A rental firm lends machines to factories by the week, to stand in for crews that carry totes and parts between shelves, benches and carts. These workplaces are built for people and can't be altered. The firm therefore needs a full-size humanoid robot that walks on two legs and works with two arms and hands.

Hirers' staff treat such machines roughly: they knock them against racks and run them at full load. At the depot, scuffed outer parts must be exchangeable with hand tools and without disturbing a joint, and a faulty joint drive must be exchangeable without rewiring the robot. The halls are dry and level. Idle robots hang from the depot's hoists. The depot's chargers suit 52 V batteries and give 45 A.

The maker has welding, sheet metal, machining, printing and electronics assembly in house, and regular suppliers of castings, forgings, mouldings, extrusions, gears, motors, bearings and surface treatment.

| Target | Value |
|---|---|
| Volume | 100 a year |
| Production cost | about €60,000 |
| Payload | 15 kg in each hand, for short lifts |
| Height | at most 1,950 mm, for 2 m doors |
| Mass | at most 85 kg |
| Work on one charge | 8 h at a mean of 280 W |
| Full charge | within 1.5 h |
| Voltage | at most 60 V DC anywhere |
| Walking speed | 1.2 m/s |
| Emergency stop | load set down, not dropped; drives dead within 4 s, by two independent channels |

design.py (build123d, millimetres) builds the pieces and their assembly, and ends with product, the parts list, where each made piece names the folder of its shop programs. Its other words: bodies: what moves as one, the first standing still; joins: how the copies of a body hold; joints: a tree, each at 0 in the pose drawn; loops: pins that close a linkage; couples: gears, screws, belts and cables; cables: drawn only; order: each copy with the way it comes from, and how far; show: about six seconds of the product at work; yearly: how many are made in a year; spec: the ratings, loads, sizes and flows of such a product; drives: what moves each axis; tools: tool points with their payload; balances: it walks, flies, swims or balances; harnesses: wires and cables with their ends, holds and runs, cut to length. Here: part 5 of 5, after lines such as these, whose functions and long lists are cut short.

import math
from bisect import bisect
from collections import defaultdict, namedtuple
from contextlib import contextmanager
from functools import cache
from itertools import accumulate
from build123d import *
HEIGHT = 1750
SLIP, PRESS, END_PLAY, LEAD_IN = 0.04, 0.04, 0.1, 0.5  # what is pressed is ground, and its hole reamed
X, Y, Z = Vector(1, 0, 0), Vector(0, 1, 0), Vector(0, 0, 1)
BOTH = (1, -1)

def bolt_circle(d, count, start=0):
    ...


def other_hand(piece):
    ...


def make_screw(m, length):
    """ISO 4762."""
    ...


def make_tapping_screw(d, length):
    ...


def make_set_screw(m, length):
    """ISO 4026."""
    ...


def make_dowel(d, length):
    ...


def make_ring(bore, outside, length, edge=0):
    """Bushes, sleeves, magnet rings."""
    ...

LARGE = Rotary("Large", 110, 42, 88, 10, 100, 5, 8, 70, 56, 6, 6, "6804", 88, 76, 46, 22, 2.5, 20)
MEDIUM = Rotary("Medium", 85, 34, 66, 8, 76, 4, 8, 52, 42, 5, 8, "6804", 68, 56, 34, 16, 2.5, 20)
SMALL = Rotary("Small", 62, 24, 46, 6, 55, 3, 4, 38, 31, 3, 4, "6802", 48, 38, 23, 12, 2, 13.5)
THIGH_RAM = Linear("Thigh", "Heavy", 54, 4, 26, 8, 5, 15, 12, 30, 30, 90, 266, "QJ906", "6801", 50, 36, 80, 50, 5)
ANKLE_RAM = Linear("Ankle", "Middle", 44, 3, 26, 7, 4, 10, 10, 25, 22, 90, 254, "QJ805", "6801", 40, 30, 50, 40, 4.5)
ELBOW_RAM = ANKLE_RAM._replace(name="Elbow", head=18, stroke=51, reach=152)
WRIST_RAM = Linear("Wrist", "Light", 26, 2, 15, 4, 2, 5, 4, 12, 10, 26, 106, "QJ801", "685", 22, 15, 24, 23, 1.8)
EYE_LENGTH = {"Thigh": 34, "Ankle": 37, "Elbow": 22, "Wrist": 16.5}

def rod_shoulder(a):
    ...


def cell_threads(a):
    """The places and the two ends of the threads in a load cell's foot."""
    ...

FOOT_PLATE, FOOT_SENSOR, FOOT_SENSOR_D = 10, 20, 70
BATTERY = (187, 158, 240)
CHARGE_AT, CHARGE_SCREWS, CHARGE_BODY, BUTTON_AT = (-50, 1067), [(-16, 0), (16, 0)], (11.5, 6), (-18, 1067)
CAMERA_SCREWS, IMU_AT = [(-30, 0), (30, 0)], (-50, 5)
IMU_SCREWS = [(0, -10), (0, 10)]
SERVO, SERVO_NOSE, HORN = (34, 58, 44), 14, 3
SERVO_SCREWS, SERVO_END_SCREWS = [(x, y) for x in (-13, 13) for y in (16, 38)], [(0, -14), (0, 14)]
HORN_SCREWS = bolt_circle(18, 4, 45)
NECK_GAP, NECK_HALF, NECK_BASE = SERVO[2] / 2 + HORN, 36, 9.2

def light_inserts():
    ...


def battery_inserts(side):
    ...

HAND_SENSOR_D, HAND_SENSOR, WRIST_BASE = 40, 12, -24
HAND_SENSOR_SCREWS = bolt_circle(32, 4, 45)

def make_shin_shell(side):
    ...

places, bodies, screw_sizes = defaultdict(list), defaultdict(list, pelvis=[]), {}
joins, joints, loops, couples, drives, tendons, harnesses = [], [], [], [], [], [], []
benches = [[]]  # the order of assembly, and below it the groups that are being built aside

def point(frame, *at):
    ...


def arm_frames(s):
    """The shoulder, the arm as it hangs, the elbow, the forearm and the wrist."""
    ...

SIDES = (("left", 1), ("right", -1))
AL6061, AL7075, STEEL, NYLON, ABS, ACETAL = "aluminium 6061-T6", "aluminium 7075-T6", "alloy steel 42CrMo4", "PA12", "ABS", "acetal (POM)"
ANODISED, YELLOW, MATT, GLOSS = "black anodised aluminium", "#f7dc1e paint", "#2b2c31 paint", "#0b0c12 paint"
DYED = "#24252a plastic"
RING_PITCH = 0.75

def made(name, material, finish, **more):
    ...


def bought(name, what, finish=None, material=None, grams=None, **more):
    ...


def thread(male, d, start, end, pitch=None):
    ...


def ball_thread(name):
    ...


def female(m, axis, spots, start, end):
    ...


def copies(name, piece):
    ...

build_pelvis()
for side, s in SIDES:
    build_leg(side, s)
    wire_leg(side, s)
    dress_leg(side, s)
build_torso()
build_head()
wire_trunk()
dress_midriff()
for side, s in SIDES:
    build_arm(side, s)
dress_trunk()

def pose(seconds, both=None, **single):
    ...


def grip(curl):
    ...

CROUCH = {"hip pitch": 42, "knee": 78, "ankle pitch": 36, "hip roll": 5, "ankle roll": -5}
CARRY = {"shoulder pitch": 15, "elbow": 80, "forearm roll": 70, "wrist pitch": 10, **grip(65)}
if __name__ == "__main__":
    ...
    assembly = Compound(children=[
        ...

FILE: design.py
        *copies("Right inner shin shell", other_hand(make_shin_shell(-1))),  # Right inner shin shell
        *copies("Bush 8x10", make_ring(8 + SLIP, 10, 10, 0.3)),  # Bush 8x10
        *copies("Bush 9x5", make_ring(9 + SLIP, 11, 5, 0.3)),  # Bush 9x5
        *copies("Bush 12x8", make_ring(12 + SLIP, 14, 8, 0.3)),  # Bush 12x8
        *copies("Bush 12x20", make_ring(12 + SLIP, 14, 20, 0.3)),  # Bush 12x20
        *copies("Bush 16x10", make_ring(16 + SLIP, 18, 10, 0.3)),  # Bush 16x10
        *copies("Dowel 4x24", make_dowel(4, 24)),  # Dowel 4x24
        *copies("Dowel 8x50", make_dowel(8, 50)),  # Dowel 8x50
        *copies("Dowel 10x45", make_dowel(10, 45)),  # Dowel 10x45
        *copies("Dowel 10x70", make_dowel(10, 70)),  # Dowel 10x70
        *copies("Dowel 12x55", make_dowel(12, 55)),  # Dowel 12x55
        *copies("Screw M2x5", make_screw(2, 5)),  # Screw M2x5
        *copies("Screw M2x10", make_screw(2, 10)),  # Screw M2x10
        *copies("Screw M2x12", make_screw(2, 12)),  # Screw M2x12
        *copies("Screw M2.5x10", make_screw(2.5, 10)),  # Screw M2.5x10
        *copies("Screw M2.5x12", make_screw(2.5, 12)),  # Screw M2.5x12
        *copies("Screw M3x6", make_screw(3, 6)),  # Screw M3x6
        *copies("Screw M3x8", make_screw(3, 8)),  # Screw M3x8
        *copies("Screw M3x10", make_screw(3, 10)),  # Screw M3x10
        *copies("Screw M3x12", make_screw(3, 12)),  # Screw M3x12
        *copies("Screw M3x14", make_screw(3, 14)),  # Screw M3x14
        *copies("Screw M3x16", make_screw(3, 16)),  # Screw M3x16
        *copies("Screw M3x25", make_screw(3, 25)),  # Screw M3x25
        *copies("Screw M4x8", make_screw(4, 8)),  # Screw M4x8
        *copies("Screw M4x10", make_screw(4, 10)),  # Screw M4x10
        *copies("Screw M4x12", make_screw(4, 12)),  # Screw M4x12
        *copies("Screw M4x16", make_screw(4, 16)),  # Screw M4x16
        *copies("Screw M4x20", make_screw(4, 20)),  # Screw M4x20
        *copies("Screw M4x35", make_screw(4, 35)),  # Screw M4x35
        *copies("Screw M5x10", make_screw(5, 10)),  # Screw M5x10
        *copies("Screw M5x14", make_screw(5, 14)),  # Screw M5x14
        *copies("Screw M5x20", make_screw(5, 20)),  # Screw M5x20
        *copies("Screw M5x45", make_screw(5, 45)),  # Screw M5x45
        *copies("Screw M6x12", make_screw(6, 12)),  # Screw M6x12
        *copies("Screw M6x16", make_screw(6, 16)),  # Screw M6x16
        *copies("Screw M6x20", make_screw(6, 20)),  # Screw M6x20
        *copies("Screw M6x35", make_screw(6, 35)),  # Screw M6x35
        *copies("Set screw M2x3", make_set_screw(2, 3)),  # Set screw M2x3
        *copies("Set screw M3x4", make_set_screw(3, 4)),  # Set screw M3x4
        *copies("Set screw M4x5", make_set_screw(4, 5)),  # Set screw M4x5
        *copies("Set screw M4x6", make_set_screw(4, 6)),  # Set screw M4x6
        *copies("Set screw M5x16", make_set_screw(5, 16)),  # Set screw M5x16
        *copies("Tapping screw 2.9x9.5", make_tapping_screw(2.9, 9.5)),  # Tapping screw 2.9x9.5
        *copies("Tapping screw 2.9x13", make_tapping_screw(2.9, 13)),  # Tapping screw 2.9x13
        *copies("Tapping screw 4.2x25", make_tapping_screw(4.2, 25)),  # Tapping screw 4.2x25
    ])

product = {
    "name": "Full-size industrial humanoid robot",
    "yearly": 100,
    "pieces": dict([
        bought("Large reducer case", "strain wave reducer size 32, 100:1, hollow, with crossed roller bearing and seal", "blackened steel", "steel", 1080),
        bought("Large flexspline", "strain wave reducer size 32, 100:1, hollow, with crossed roller bearing and seal", "steel", "steel", 560, threads=female(LARGE.out_m, Z, LARGE.output, 0, -2 * LARGE.out_m - 1)),
        bought("Large wave generator", "strain wave reducer size 32, 100:1, hollow, with crossed roller bearing and seal", "steel", "steel", 170),
        bought("Large stator", "frameless motor 76 x 22, 48 V, 1.3 N m, 4 N m peak", "copper", "steel", 420),
        bought("Large rotor", "frameless motor 76 x 22, 48 V, 1.3 N m, 4 N m peak", "steel", "steel", 170),
        made("Large housing", AL6061, ANODISED),
        made("Large rotor shaft", STEEL, "steel"),
        made("Large cable tube", AL6061, "aluminium"),
        made("Large driver board", "FR4", "green plastic"),
        made("Large rear cover", AL6061, ANODISED),
        bought("Medium reducer case", "strain wave reducer size 25, 100:1, hollow, with crossed roller bearing and seal", "blackened steel", "steel", 510),
        bought("Medium flexspline", "strain wave reducer size 25, 100:1, hollow, with crossed roller bearing and seal", "steel", "steel", 240, threads=female(MEDIUM.out_m, Z, MEDIUM.output, 0, -2 * MEDIUM.out_m - 1)),
        bought("Medium wave generator", "strain wave reducer size 25, 100:1, hollow, with crossed roller bearing and seal", "steel", "steel", 70),
        bought("Medium stator", "frameless motor 56 x 16, 48 V, 0.62 N m, 1.9 N m peak", "copper", "steel", 185),
        bought("Medium rotor", "frameless motor 56 x 16, 48 V, 0.62 N m, 1.9 N m peak", "steel", "steel", 65),
        made("Medium housing", AL6061, ANODISED),
        made("Medium rotor shaft", STEEL, "steel"),
        made("Medium cable tube", AL6061, "aluminium"),
        made("Medium driver board", "FR4", "green plastic"),
        made("Medium rear cover", AL6061, ANODISED),
        bought("Small reducer case", "strain wave reducer size 17, 80:1, hollow, with crossed roller bearing and seal", "blackened steel", "steel", 290),
        bought("Small flexspline", "strain wave reducer size 17, 80:1, hollow, with crossed roller bearing and seal", "steel", "steel", 110, threads=female(SMALL.out_m, Z, SMALL.output, 0, -2 * SMALL.out_m - 1)),
        bought("Small wave generator", "strain wave reducer size 17, 80:1, hollow, with crossed roller bearing and seal", "steel", "steel", 33),
        bought("Small stator", "frameless motor 38 x 12, 48 V, 0.13 N m, 0.44 N m peak", "copper", "steel", 62),
        bought("Small rotor", "frameless motor 38 x 12, 48 V, 0.13 N m, 0.44 N m peak", "steel", "steel", 20),
        made("Small housing", AL6061, ANODISED),
        made("Small rotor shaft", STEEL, "steel"),
        made("Small cable tube", AL6061, "aluminium"),
        made("Small driver board", "FR4", "green plastic"),
        made("Small rear cover", AL6061, ANODISED),
        bought("Code disc 20", "reflective optical code disc with index, on hub 20 x 26 x 2", "aluminium", "aluminium", 1.2),
        bought("Encoder ring 16", "diametral neodymium ring magnet 16 x 22 x 4", "steel", "steel", 5.4),
        bought("Code disc 15", "reflective optical code disc with index, on hub 15 x 21 x 2", "aluminium", "aluminium", 0.9),
        bought("Encoder ring 11", "diametral neodymium ring magnet 11 x 17 x 4", "steel", "steel", 4),
        made("Tube bush 16", ACETAL, "black plastic"),
        made("Tube bush 11", ACETAL, "black plastic"),
        bought("Wave washer 6804", "wave spring washer for a 32 mm bearing seat, 30 N", "steel", "steel", 0.4, flexible=True),
        bought("Wave washer 6802", "wave spring washer for a 24 mm bearing seat, 20 N", "steel", "steel", 0.3, flexible=True),
        bought("O-ring 75", "O-ring 75 x 1.5, FKM 70", "black rubber", "rubber", 0.8, flexible=True),
        bought("O-ring 55", "O-ring 55 x 1.5, FKM 70", "black rubber", "rubber", 0.6, flexible=True),
        bought("O-ring 37", "O-ring 37 x 1.5, FKM 70", "black rubber", "rubber", 0.4, flexible=True),
        bought("O-ring 48", "O-ring 48 x 1.5, FKM 70", "black rubber", "rubber", 0.5, flexible=True),
        bought("O-ring 38", "O-ring 38 x 1.5, FKM 70", "black rubber", "rubber", 0.4, flexible=True),
        bought("O-ring 20", "O-ring 20 x 1.5, FKM 70", "black rubber", "rubber", 0.2, flexible=True),
        bought("Heavy stator", "frameless motor 50 x 80, 48 V, 4 N m, 8.2 N m peak", "copper", "steel", 480),
        bought("Heavy rotor", "frameless motor 50 x 80, 48 V, 4 N m, 8.2 N m peak", "steel", "steel", 170),
        made("Heavy lock nut", STEEL, "blackened steel", threads=[thread(False, THIGH_RAM.nut, 0, 6, 1)]),
        made("Heavy retaining ring", AL7075, "aluminium", threads=[thread(True, THIGH_RAM.ring, THIGH_RAM.nose - 6, THIGH_RAM.face, RING_PITCH)]),
        made("Heavy bearing bracket", AL6061, "aluminium"),
        made("Heavy rear cap", AL7075, ANODISED),
        bought("Middle stator", "frameless motor 40 x 50, 48 V, 1.8 N m, 3.6 N m peak", "copper", "steel", 175),
        bought("Middle rotor", "frameless motor 40 x 50, 48 V, 1.8 N m, 3.6 N m peak", "steel", "steel", 72),
        made("Middle lock nut", STEEL, "blackened steel", threads=[thread(False, ANKLE_RAM.nut, 0, 6, 1)]),
        made("Middle retaining ring", AL7075, "aluminium", threads=[thread(True, ELBOW_RAM.ring, ELBOW_RAM.nose - 6, ELBOW_RAM.face, RING_PITCH)]),
        made("Middle nose cap", AL7075, ANODISED, threads=[thread(True, ANKLE_RAM.ring, ANKLE_RAM.nose - 6, ANKLE_RAM.face + 1, RING_PITCH)]),
        made("Middle rod guide", "phosphor bronze", "bronze"),
        made("Middle bearing bracket", AL6061, "aluminium"),
        made("Middle rear cap", AL7075, ANODISED),
        bought("Light stator", "frameless motor 22 x 24, 48 V, 0.14 N m, 0.22 N m peak", "copper", "steel", 30),
        bought("Light rotor", "frameless motor 22 x 24, 48 V, 0.14 N m, 0.22 N m peak", "steel", "steel", 9),
        made("Light lock nut", STEEL, "blackened steel", threads=[thread(False, WRIST_RAM.nut, 0, 6, 1)]),
        made("Light nose cap", AL7075, ANODISED, threads=[thread(True, WRIST_RAM.ring, WRIST_RAM.nose - 6, WRIST_RAM.face + 1, RING_PITCH)]),
        made("Light rod guide", "phosphor bronze", "bronze"),
        made("Light bearing bracket", AL6061, "aluminium"),
        made("Light rear cap", AL7075, ANODISED),
        made("Thigh actuator housing", AL7075, ANODISED, threads=[thread(False, THIGH_RAM.ring, THIGH_RAM.nose, THIGH_RAM.nose - 6, RING_PITCH)]),
        bought("Thigh roller nut", "inverted planetary roller screw 15 x 5, stroke 90", "steel", "steel", 245, threads=[thread(True, THIGH_RAM.nut, THIGH_RAM.nose - 6, THIGH_RAM.nose, 1)]),
        bought("Thigh roller rod", "inverted planetary roller screw 15 x 5, stroke 90", "blackened steel", "steel", 370, threads=[thread(True, THIGH_RAM.thread, rod_shoulder(THIGH_RAM), rod_shoulder(THIGH_RAM) + 1.25 * THIGH_RAM.thread)]),
        bought("Thigh load cell", "push-pull load cell 10 kN with amplifier, flange foot and lined eye", "blackened steel", "steel", 100, threads=female(THIGH_RAM.cell_m, Z, *cell_threads(THIGH_RAM))),
        bought("Thigh rod eye", "lined rod eye M12", "blackened steel", "steel", 85, threads=[thread(False, THIGH_RAM.thread, EYE_LENGTH["Thigh"], EYE_LENGTH["Thigh"] - 1.25 * THIGH_RAM.thread - 1)]),
        made("Ankle actuator housing", AL7075, ANODISED, threads=[thread(False, ANKLE_RAM.ring, ANKLE_RAM.nose, ANKLE_RAM.nose - 6, RING_PITCH)]),
        bought("Ankle roller nut", "inverted planetary roller screw 13.5 x 4.5, stroke 90", "steel", "steel", 195, threads=[thread(True, ANKLE_RAM.nut, ANKLE_RAM.nose - 6, ANKLE_RAM.nose, 1)]),
        bought("Ankle roller rod", "inverted planetary roller screw 13.5 x 4.5, stroke 90", "steel", "steel", 175, threads=[thread(True, ANKLE_RAM.thread, rod_shoulder(ANKLE_RAM), rod_shoulder(ANKLE_RAM) + 1.25 * ANKLE_RAM.thread)]),
        bought("Ankle load cell", "push-pull load cell 5 kN with amplifier, flange foot and spherical eye", "blackened steel", "steel", 46, threads=female(ANKLE_RAM.cell_m, Z, *cell_threads(ANKLE_RAM))),
        bought("Ankle rod eye", "wide-angle spherical rod end M10", "blackened steel", "steel", 32, threads=[thread(False, ANKLE_RAM.thread, EYE_LENGTH["Ankle"], EYE_LENGTH["Ankle"] - 1.25 * ANKLE_RAM.thread - 1)]),
        bought("Ankle load cell ball", "push-pull load cell 5 kN with amplifier, flange foot and spherical eye", "blackened steel", "steel", 78, threads=[ball_thread("Ankle")]),
        bought("Ankle rod eye ball", "wide-angle spherical rod end M10", "blackened steel", "steel", 78, threads=[ball_thread("Ankle")]),
        made("Elbow actuator housing", AL7075, ANODISED, threads=[thread(False, ELBOW_RAM.ring, ELBOW_RAM.nose, ELBOW_RAM.nose - 6, RING_PITCH)]),
        bought("Elbow roller nut", "inverted planetary roller screw 13.5 x 4.5, stroke 51", "steel", "steel", 145, threads=[thread(True, ELBOW_RAM.nut, ELBOW_RAM.nose - 6, ELBOW_RAM.nose, 1)]),
        bought("Elbow roller rod", "inverted planetary roller screw 13.5 x 4.5, stroke 51", "blackened steel", "steel", 80, threads=[thread(True, ELBOW_RAM.thread, rod_shoulder(ELBOW_RAM), rod_shoulder(ELBOW_RAM) + 1.25 * ELBOW_RAM.thread)]),
        bought("Elbow load cell", "push-pull load cell 5 kN with amplifier, flange foot and lined eye", "blackened steel", "steel", 50, threads=female(ELBOW_RAM.cell_m, Z, *cell_threads(ELBOW_RAM))),
        bought("Elbow rod eye", "lined rod eye M10", "blackened steel", "steel", 38, threads=[thread(False, ELBOW_RAM.thread, EYE_LENGTH["Elbow"], EYE_LENGTH["Elbow"] - 1.25 * ELBOW_RAM.thread - 1)]),
        made("Wrist actuator housing", AL7075, ANODISED, threads=[thread(False, WRIST_RAM.ring, WRIST_RAM.nose, WRIST_RAM.nose - 6, RING_PITCH)]),
        bought("Wrist roller nut", "inverted planetary roller screw 5 x 1.8, stroke 26", "steel", "steel", 24, threads=[thread(True, WRIST_RAM.nut, WRIST_RAM.nose - 6, WRIST_RAM.nose, 1)]),
        bought("Wrist roller rod", "inverted planetary roller screw 5 x 1.8, stroke 26", "steel", "steel", 9, threads=[thread(True, WRIST_RAM.thread, rod_shoulder(WRIST_RAM), rod_shoulder(WRIST_RAM) + 1.25 * WRIST_RAM.thread)]),
        bought("Wrist load cell", "push-pull load cell 1 kN with amplifier, flange foot and spherical eye", "blackened steel", "steel", 5, threads=female(WRIST_RAM.cell_m, Z, *cell_threads(WRIST_RAM))),
        bought("Wrist rod eye", "wide-angle spherical rod end M4", "blackened steel", "steel", 4, threads=[thread(False, WRIST_RAM.thread, EYE_LENGTH["Wrist"], EYE_LENGTH["Wrist"] - 1.25 * WRIST_RAM.thread - 1)]),
        bought("Wrist load cell ball", "push-pull load cell 1 kN with amplifier, flange foot and spherical eye", "steel", "steel", 8, threads=[ball_thread("Wrist")]),
        bought("Wrist rod eye ball", "wide-angle spherical rod end M4", "steel", "steel", 8, threads=[ball_thread("Wrist")]),
        bought("Sensor magnet 6", "diametral ferrite magnet 6 x 3", "dark grey plastic", "ferrite", 0.4),
        bought("Sensor magnet 2.5", "MAGNET 2.5x3"),
        made("Heavy driver board", "FR4", "green plastic"),
        made("Actuator driver board", "FR4", "green plastic"),
        made("End driver board", "FR4", "green plastic"),
        bought("Heavy gap pad", "self-adhesive thermal gap pad 24 x 8 x 2", "grey rubber", "silicone", 1.1, flexible=True),
        bought("Middle gap pad", "self-adhesive thermal gap pad 17 x 5 x 2", "grey rubber", "silicone", 0.5, flexible=True),
        bought("Wrist driver", "micro servo drive 60 V 3 A with CAN and a multi-turn encoder that counts without power", "green plastic", "FR4", 3),
        bought("Bearing 685 outer ring", "BEARING 685"),
        bought("Bearing 685 inner ring", "BEARING 685"),
        bought("Bearing 6801 outer ring", "BEARING 6801"),
        bought("Bearing 6801 inner ring", "BEARING 6801"),
        bought("Bearing 6802 outer ring", "BEARING 6802"),
        bought("Bearing 6802 inner ring", "BEARING 6802"),
        bought("Bearing 6804 outer ring", "BEARING 6804"),
        bought("Bearing 6804 inner ring", "BEARING 6804"),
        bought("Bearing 6004 outer ring", "BEARING 6004"),
        bought("Bearing 6004 inner ring", "BEARING 6004"),
        bought("Bearing QJ801 outer ring", "four-point contact ball bearing 12 x 21 x 5", "steel", "steel", 4.5),
        bought("Bearing QJ801 inner ring", "four-point contact ball bearing 12 x 21 x 5", "steel", "steel", 2),
        bought("Bearing QJ805 outer ring", "four-point contact ball bearing 25 x 37 x 7", "steel", "steel", 15),
        bought("Bearing QJ805 inner ring", "four-point contact ball bearing 25 x 37 x 7", "steel", "steel", 7),
        bought("Bearing QJ906 outer ring", "four-point contact ball bearing 30 x 47 x 9", "steel", "steel", 34),
        bought("Bearing QJ906 inner ring", "four-point contact ball bearing 30 x 47 x 9", "steel", "steel", 16),
        made("Pelvis carrier", AL7075, ANODISED),
        made("Waist bracket", AL7075, ANODISED),
        made("Hip bracket", AL7075, ANODISED),
        made("Hip yoke", AL7075, ANODISED),
        made("Shin spine", AL7075, ANODISED),
        made("Ankle fork", AL7075, ANODISED),
        made("Foot bracket", AL7075, ANODISED),
        made("Foot plate", AL7075, ANODISED),
        made("Hip stub axle", STEEL, "steel"),
        made("Thigh plate A", AL7075, ANODISED),
        made("Thigh plate B", AL7075, ANODISED),
        made("Thigh tie pin", STEEL, "steel"),
        made("Link pin", STEEL, "steel"),
        made("Rocker pin", STEEL, "steel"),
        made("Anchor sleeve", AL6061, ANODISED),
        made("Rocker sleeve", AL6061, ANODISED),
        made("Knee spacer", AL6061, "aluminium"),
        made("Knee rocker", STEEL, "blackened steel"),
        made("Knee link", STEEL, "blackened steel"),
        made("Knee axle", STEEL, "steel"),
        made("Ankle cross", STEEL, "blackened steel"),
        made("Ankle cross pin", STEEL, "steel"),
        bought("Foot force sensor", "six-axis force sensor 70 x 20, 60 V, CAN with terminator", "aluminium", "aluminium", 200, threads=female(6, Z, bolt_circle(58, 4, 45), 0, FOOT_SENSOR)),
        made("Torso base", AL7075, ANODISED),
        made("Torso side", AL7075, ANODISED),
        made("Shoulder yoke", AL7075, ANODISED),
        made("Shoulder bracket", AL7075, ANODISED),
        made("Arm ring", AL7075, ANODISED),
        made("Elbow block", AL7075, ANODISED),
        made("Forearm ring", AL7075, ANODISED),
        made("Forearm spine", AL7075, ANODISED),
        made("Neck fork", AL7075, ANODISED),
        made("Wrist yoke", AL7075, "aluminium"),
        made("Shoulder deck", AL6061, ANODISED),
        made("Electronics panel", AL6061, ANODISED),
        made("Head plate", AL6061, ANODISED),
        made("Arm plate A", AL7075, ANODISED),
        made("Arm plate B", AL7075, ANODISED),
        made("Elbow stub axle", STEEL, "steel"),
        made("Wrist cross", "phosphor bronze", "bronze"),
        made("Wrist cross pin", STEEL, "steel"),
        bought("Wrist force sensor", "six-axis force sensor 40 x 12, 60 V, CAN, with bus feed-through", "black anodised aluminium", "aluminium", 45, threads=female(3, Z, HAND_SENSOR_SCREWS, 0, HAND_SENSOR)),
        bought("Battery", "lithium-ion battery pack 52 V 45 Ah 2330 Wh with protection, main switch, 20 A slow fuse, fused charge port and thermistors", "dark grey plastic", "aluminium", 11000, threads=[t for s in BOTH for t in female(6, X, battery_inserts(s), s * BATTERY[0] / 2, s * (BATTERY[0] / 2 - 12))] + female(3, Y, light_inserts(), -BATTERY[1] / 2, 7 - BATTERY[1] / 2)),
        made("Battery rail", AL6061, ANODISED),
        bought("Shoulder screw", "shoulder screw ISO 7379, 8 x 10, M6", "blackened steel", "steel", 11.5, threads=[thread(True, 6, 0, -11)]),
        bought("Brake resistor", "aluminium-housed braking resistor RH-50, 4.7 ohm, with leads", "aluminium", "aluminium", 30),
        made("Power board", "FR4", "green plastic"),
        bought("Board spacer", "nylon spacer 3.2 x 6 x 5", "white plastic", "PA6", 0.1),
        bought("Computer", "embedded computer 100 TOPS, 36 to 60 V 40 W, with real-time controller and CAN", "aluminium", "aluminium", 380),
        made("Inlet bracket", NYLON, DYED),
        bought("Charge socket", "XT90 panel connector 60 V 45 A", "yellow plastic", "PA6", 14, threads=female(3, Z, CHARGE_SCREWS, 0, -4)),
        bought("Power button", "prewired push button switch M8, 60 V 0.1 A", "stainless steel", "steel", 5, threads=[thread(True, 8, 0, -14)]),
        bought("Nut M8", "ISO7040 M8"),
        bought("Grommet 12", "rubber grommet 10 x 12 x 3", "black rubber", "rubber", 0.3, flexible=True),
        bought("Spring pin", "spring pin ISO 8752, 6 x 10", "blackened steel", "steel", 1.4),
        bought("Fan", "fan 40 x 40 x 10, 12 V 1 W", "black plastic", "PBT-GF30", 14),
        bought("Stop button", "emergency stop switch, two break contacts, 60 V 1 A", "red plastic", "PA6", 35),
        bought("Lifting eye", "long-necked eye bolt M8", "stainless steel", "steel", 80, threads=[thread(True, 8, 0, -16)]),
        bought("Camera bar", "triple fisheye camera module, USB, 5 V 2 W", "black plastic", "ABS", 55, threads=female(3, Z, CAMERA_SCREWS, 0, 7)),
        bought("Depth camera", "infrared stereo depth camera, USB, 5 V 3 W", "black anodised aluminium", "aluminium", 75, threads=female(3, Z, CAMERA_SCREWS, 0, 7)),
        bought("Inertial unit", "inertial measurement unit 5 V 0.5 W", "orange plastic", "aluminium", 18, threads=female(3, Z, IMU_SCREWS, 0, 7)),
        bought("Light bar", "LED status light bar 12 V 1 W", "white plastic", "PC", 25),
        bought("Neck servo", "geared bus servo 34 x 58 x 44, 24 V, 10 N m stall, with horn, idler and switched CAN terminator", "black plastic", "aluminium", 145, threads=female(3, Z, SERVO_SCREWS, -22, -16) + female(3, Y, SERVO_END_SCREWS, 44, 38)),
        bought("Neck servo horn", "geared bus servo 34 x 58 x 44, 24 V, 10 N m stall, with horn, idler and switched CAN terminator", "aluminium", "aluminium", 20, threads=[t for s in BOTH for t in female(2.5, Z, HORN_SCREWS, s * NECK_GAP, s * (NECK_GAP - HORN))]),
        bought("Finger motor", "self-locking coreless worm gear motor 12 V 3 W with encoder and split tendon spool", "steel", "steel", 16),
        bought("Tendon spool", "self-locking coreless worm gear motor 12 V 3 W with encoder and split tendon spool", "brass", "brass", 3),
        made("Tendon pulley", "phosphor bronze", "bronze"),
        bought("Grip pad", "self-adhesive silicone grip pad 12 x 8 x 1", "dark grey rubber", "silicone", 0.1),
        bought("Hand controller", "six-channel micro motor controller, 60 V in, CAN with terminator", "green plastic", "FR4", 9),
        bought("Knuckle pin", "stainless steel pin 3 h8 x 86", "steel", "steel", 4.6),
        bought("Finger pin", "stainless steel pin 3 h8 x 16", "steel", "steel", 0.9),
        bought("Thumb pin", "stainless steel pin 3 h8 x 22", "steel", "steel", 1.2),
        bought("Thumb base pin", "stainless steel pin 3 h8 x 24", "steel", "steel", 1.3),
        made("Chest rail", NYLON, DYED),
        made("Belly", NYLON, MATT),
        made("Lumbar cover", NYLON, MATT),
        made("Light strip", NYLON, "white plastic"),
        made("Jaw", NYLON, YELLOW),
        made("Helmet", NYLON, GLOSS),
        made("Waist cover", NYLON, GLOSS),
        made("Hip cover", NYLON, GLOSS),
        made("Yoke cover", NYLON, YELLOW),
        made("Knee cap", NYLON, MATT),
        made("Shin guard", NYLON, MATT),
        made("Waist apron", NYLON, MATT),
        made("Elbow shroud", NYLON, DYED),
        made("Hip hood", NYLON, GLOSS),
        made("Shoe", NYLON, YELLOW),
        made("Proximal phalanx", NYLON, DYED),
        made("Distal phalanx", NYLON, DYED),
        made("Thumb base", NYLON, DYED),
        made("Chest", ABS, YELLOW),
        made("Back cover", ABS, YELLOW),
        made("Pelvis cover", ABS, GLOSS),
        made("Collar half", NYLON, DYED),
        made("Visor", "resin", "#0a0f1e plastic"),
        made("Sole", "rubber", "dark grey rubber"),
        made("Toe bumper", "rubber", "dark grey rubber"),
        made("Hip drum A", NYLON, GLOSS),
        made("Hip drum B", NYLON, GLOSS),
        made("Knee hub cap", AL6061, "aluminium"),
        made("Outer elbow cap", NYLON, YELLOW, folder="elbow_cap"),
        made("Inner elbow cap", NYLON, MATT, folder="elbow_cap"),
        made("Left palm", NYLON, DYED),
        made("Right palm", NYLON, DYED),
        made("Left hand back", NYLON, YELLOW),
        made("Right hand back", NYLON, YELLOW),
        made("Left shoulder cap", NYLON, YELLOW),
        made("Right shoulder cap", NYLON, YELLOW),
        made("Left armpit cover", NYLON, MATT),
        made("Right armpit cover", NYLON, MATT),
        made("Left shoulder root", NYLON, YELLOW),
        made("Right shoulder root", NYLON, YELLOW),
        made("Left thigh rim", NYLON, GLOSS),
        made("Right thigh rim", NYLON, GLOSS),
        made("Left outer arm shell", NYLON, YELLOW),
        made("Right outer arm shell", NYLON, YELLOW),
        made("Left inner arm shell", NYLON, MATT),
        made("Right inner arm shell", NYLON, MATT),
        made("Left outer forearm shell", NYLON, YELLOW),
        made("Right outer forearm shell", NYLON, YELLOW),
        made("Left inner forearm shell", NYLON, MATT),
        made("Right inner forearm shell", NYLON, MATT),
        made("Left outer thigh shell", ABS, YELLOW, inside=MATT),
        made("Right outer thigh shell", ABS, YELLOW, inside=MATT),
        made("Left inner thigh shell", NYLON, MATT),
        made("Right inner thigh shell", NYLON, MATT),
        made("Left outer shin shell", NYLON, YELLOW),
        made("Right outer shin shell", NYLON, YELLOW),
        made("Left inner shin shell", NYLON, MATT),
        made("Right inner shin shell", NYLON, MATT),
        bought("Bush 8x10", "wrapped PTFE-lined bush 8 x 10 x 10", "bronze", "bronze", 2.2),
        bought("Bush 9x5", "wrapped PTFE-lined bush 9 x 11 x 5", "bronze", "bronze", 1.2),
        bought("Bush 12x8", "wrapped PTFE-lined bush 12 x 14 x 8", "bronze", "bronze", 2.5),
        bought("Bush 12x20", "wrapped PTFE-lined bush 12 x 14 x 20", "bronze", "bronze", 6.2),
        bought("Bush 16x10", "wrapped PTFE-lined bush 16 x 18 x 10", "bronze", "bronze", 4.1),
        bought("Dowel 4x24", "hardened dowel pin ISO 8734, 4 x 24", "steel", "steel", 2.3),
        bought("Dowel 8x50", "hardened dowel pin ISO 8734, 8 x 50", "steel", "steel", 19.5),
        bought("Dowel 10x45", "hardened dowel pin ISO 8734, 10 x 45", "steel", "steel", 27.5),
        bought("Dowel 10x70", "hardened dowel pin ISO 8734, 10 x 70", "steel", "steel", 42.7),
        bought("Dowel 12x55", "hardened dowel pin ISO 8734, 12 x 55", "steel", "steel", 48.3),
        bought("Screw M2x5", "ISO4762 M2x5"),
        bought("Screw M2x10", "ISO4762 M2x10"),
        bought("Screw M2x12", "ISO4762 M2x12"),
        bought("Screw M2.5x10", "ISO4762 M2.5x10"),
        bought("Screw M2.5x12", "ISO4762 M2.5x12"),
        bought("Screw M3x6", "ISO4762 M3x6"),
        bought("Screw M3x8", "ISO4762 M3x8"),
        bought("Screw M3x10", "ISO4762 M3x10"),
        bought("Screw M3x12", "ISO4762 M3x12"),
        bought("Screw M3x14", "ISO4762 M3x14"),
        bought("Screw M3x16", "ISO4762 M3x16"),
        bought("Screw M3x25", "ISO4762 M3x25"),
        bought("Screw M4x8", "ISO4762 M4x8"),
        bought("Screw M4x10", "ISO4762 M4x10"),
        bought("Screw M4x12", "ISO4762 M4x12"),
        bought("Screw M4x16", "ISO4762 M4x16"),
        bought("Screw M4x20", "ISO4762 M4x20"),
        bought("Screw M4x35", "ISO4762 M4x35"),
        bought("Screw M5x10", "ISO4762 M5x10"),
        bought("Screw M5x14", "ISO4762 M5x14"),
        bought("Screw M5x20", "ISO4762 M5x20"),
        bought("Screw M5x45", "ISO4762 M5x45"),
        bought("Screw M6x12", "ISO4762 M6x12"),
        bought("Screw M6x16", "ISO4762 M6x16"),
        bought("Screw M6x20", "ISO4762 M6x20"),
        bought("Screw M6x35", "ISO4762 M6x35"),
        bought("Set screw M2x3", "ISO4026 M2x3"),
        bought("Set screw M3x4", "ISO4026 M3x4"),
        bought("Set screw M4x5", "ISO4026 M4x5"),
        bought("Set screw M4x6", "ISO4026 M4x6"),
        bought("Set screw M5x16", "ISO4026 M5x16"),
        bought("Tapping screw 2.9x9.5", "TAPPING 2.9x9.5"),
        bought("Tapping screw 2.9x13", "TAPPING 2.9x13"),
        bought("Tapping screw 4.2x25", "TAPPING 4.2x25"),
    ]),
    "bodies": dict(bodies),
    "joins": joins,
    "joints": joints,
    "loops": loops,
    "couples": couples,
    "drives": drives,
    # Supply rails. The battery gives 52 V from 45 Ah through its 20 A fuse to J1 of the power board.
    #   The power button works the battery's own main switch; the charge socket feeds its charge port with up to 45 A
    #   VBUS 52 V: behind two switches in series, one for each contact of the stop button (J8); it feeds five fused branches, each with its CAN bus
    #     The stop is of category 1: the computer sees it at once, sets the load down and squats, and the two switches open by themselves after 2.7 and 3.3 s.
    #     They close again only when the computer has seen both open, and has been reset.
    #     J2, J3  legs, 12 A, AWG16: hip roll, hip yaw, knee, hip pitch, both ankle actuators; then 1 A, AWG26: foot force sensor
    #     J4      waist, 5 A, AWG20: waist yaw, waist roll
    #     J5, J6  arms, 5 A, AWG20: shoulder pitch, shoulder roll, arm yaw, elbow, forearm roll; then 3 A, AWG24: both wrist actuators, force sensor, hand controller
    #     J13     brake resistor, 5 A: it takes 770 W from 60 V on, when the battery can't take what the motors give back
    #     Each motor is soldered into the driver board behind it, which also reads its encoders and load cell; the bus runs from driver to driver.
    #     No joint has a brake. A driver that loses the bus is fed by its own back-driven motor and shorts its windings, so that the joint sinks slowly.
    #     The wires' amps are steady ones, and the fuses slow: a leg's passes the 26 A of a knee at rated torque and top speed for the 0.4 s of its whole stroke.
    #     The controller keeps each branch within its fuse, so peak torque and top speed don't come together
    #     Each CAN bus ends in 120 ohms at both ends: on the power board and in the foot sensor or hand controller; the waist's at its roll unit and the neck's pitch servo
    #   VAUX 52 V, 3 A: computer (J7), which feeds both cameras over USB and the inertial unit with 5 V
    #   12 V: fans (J9, J10) and light bar (J11).  24 V: both neck servos (J12)
    "cables": tendons,
    "harnesses": harnesses,
    "order": benches[0],
    # The full payload is for short lifts: it puts shoulder, elbow and fingers between their rated and their peak torque
    "tools": [{"on": f"{side.title()} palm-1", "at": point(arm_frames(s)[4], -s * 18, 0, -85), "payload_kg": 15} for side, s in SIDES],
    "balances": True,
    "spec": {"size": [None, None, HEIGHT], "grams": 75000, "volts": 52, "watts": 280, "run_hours": 8},
    "show": [
        pose(1.3, {**CROUCH, "shoulder pitch": 45, "shoulder roll": 14, "elbow": 25, "forearm roll": 40, "wrist yaw": -15, **grip(5)}, neck_pitch=22),
        pose(0.5, {**CROUCH, "shoulder pitch": 45, "elbow": 35, "forearm roll": 70, **grip(65)}, neck_pitch=22),
        pose(0.9, CARRY),
        pose(0.7, CARRY, left_hip_pitch=38, left_knee=55, left_ankle_pitch=12, waist_roll=-4),
        pose(0.9, CARRY, right_hip_pitch=38, right_knee=55, right_ankle_pitch=12, right_hip_yaw=15, waist_roll=4),
        pose(1.2, {"shoulder pitch": 70, "arm yaw": -12, "elbow": 25, "forearm roll": 70, "wrist pitch": -15, **grip(10)}, waist_yaw=32, neck_yaw=20),
        pose(1.2),
    ],
}
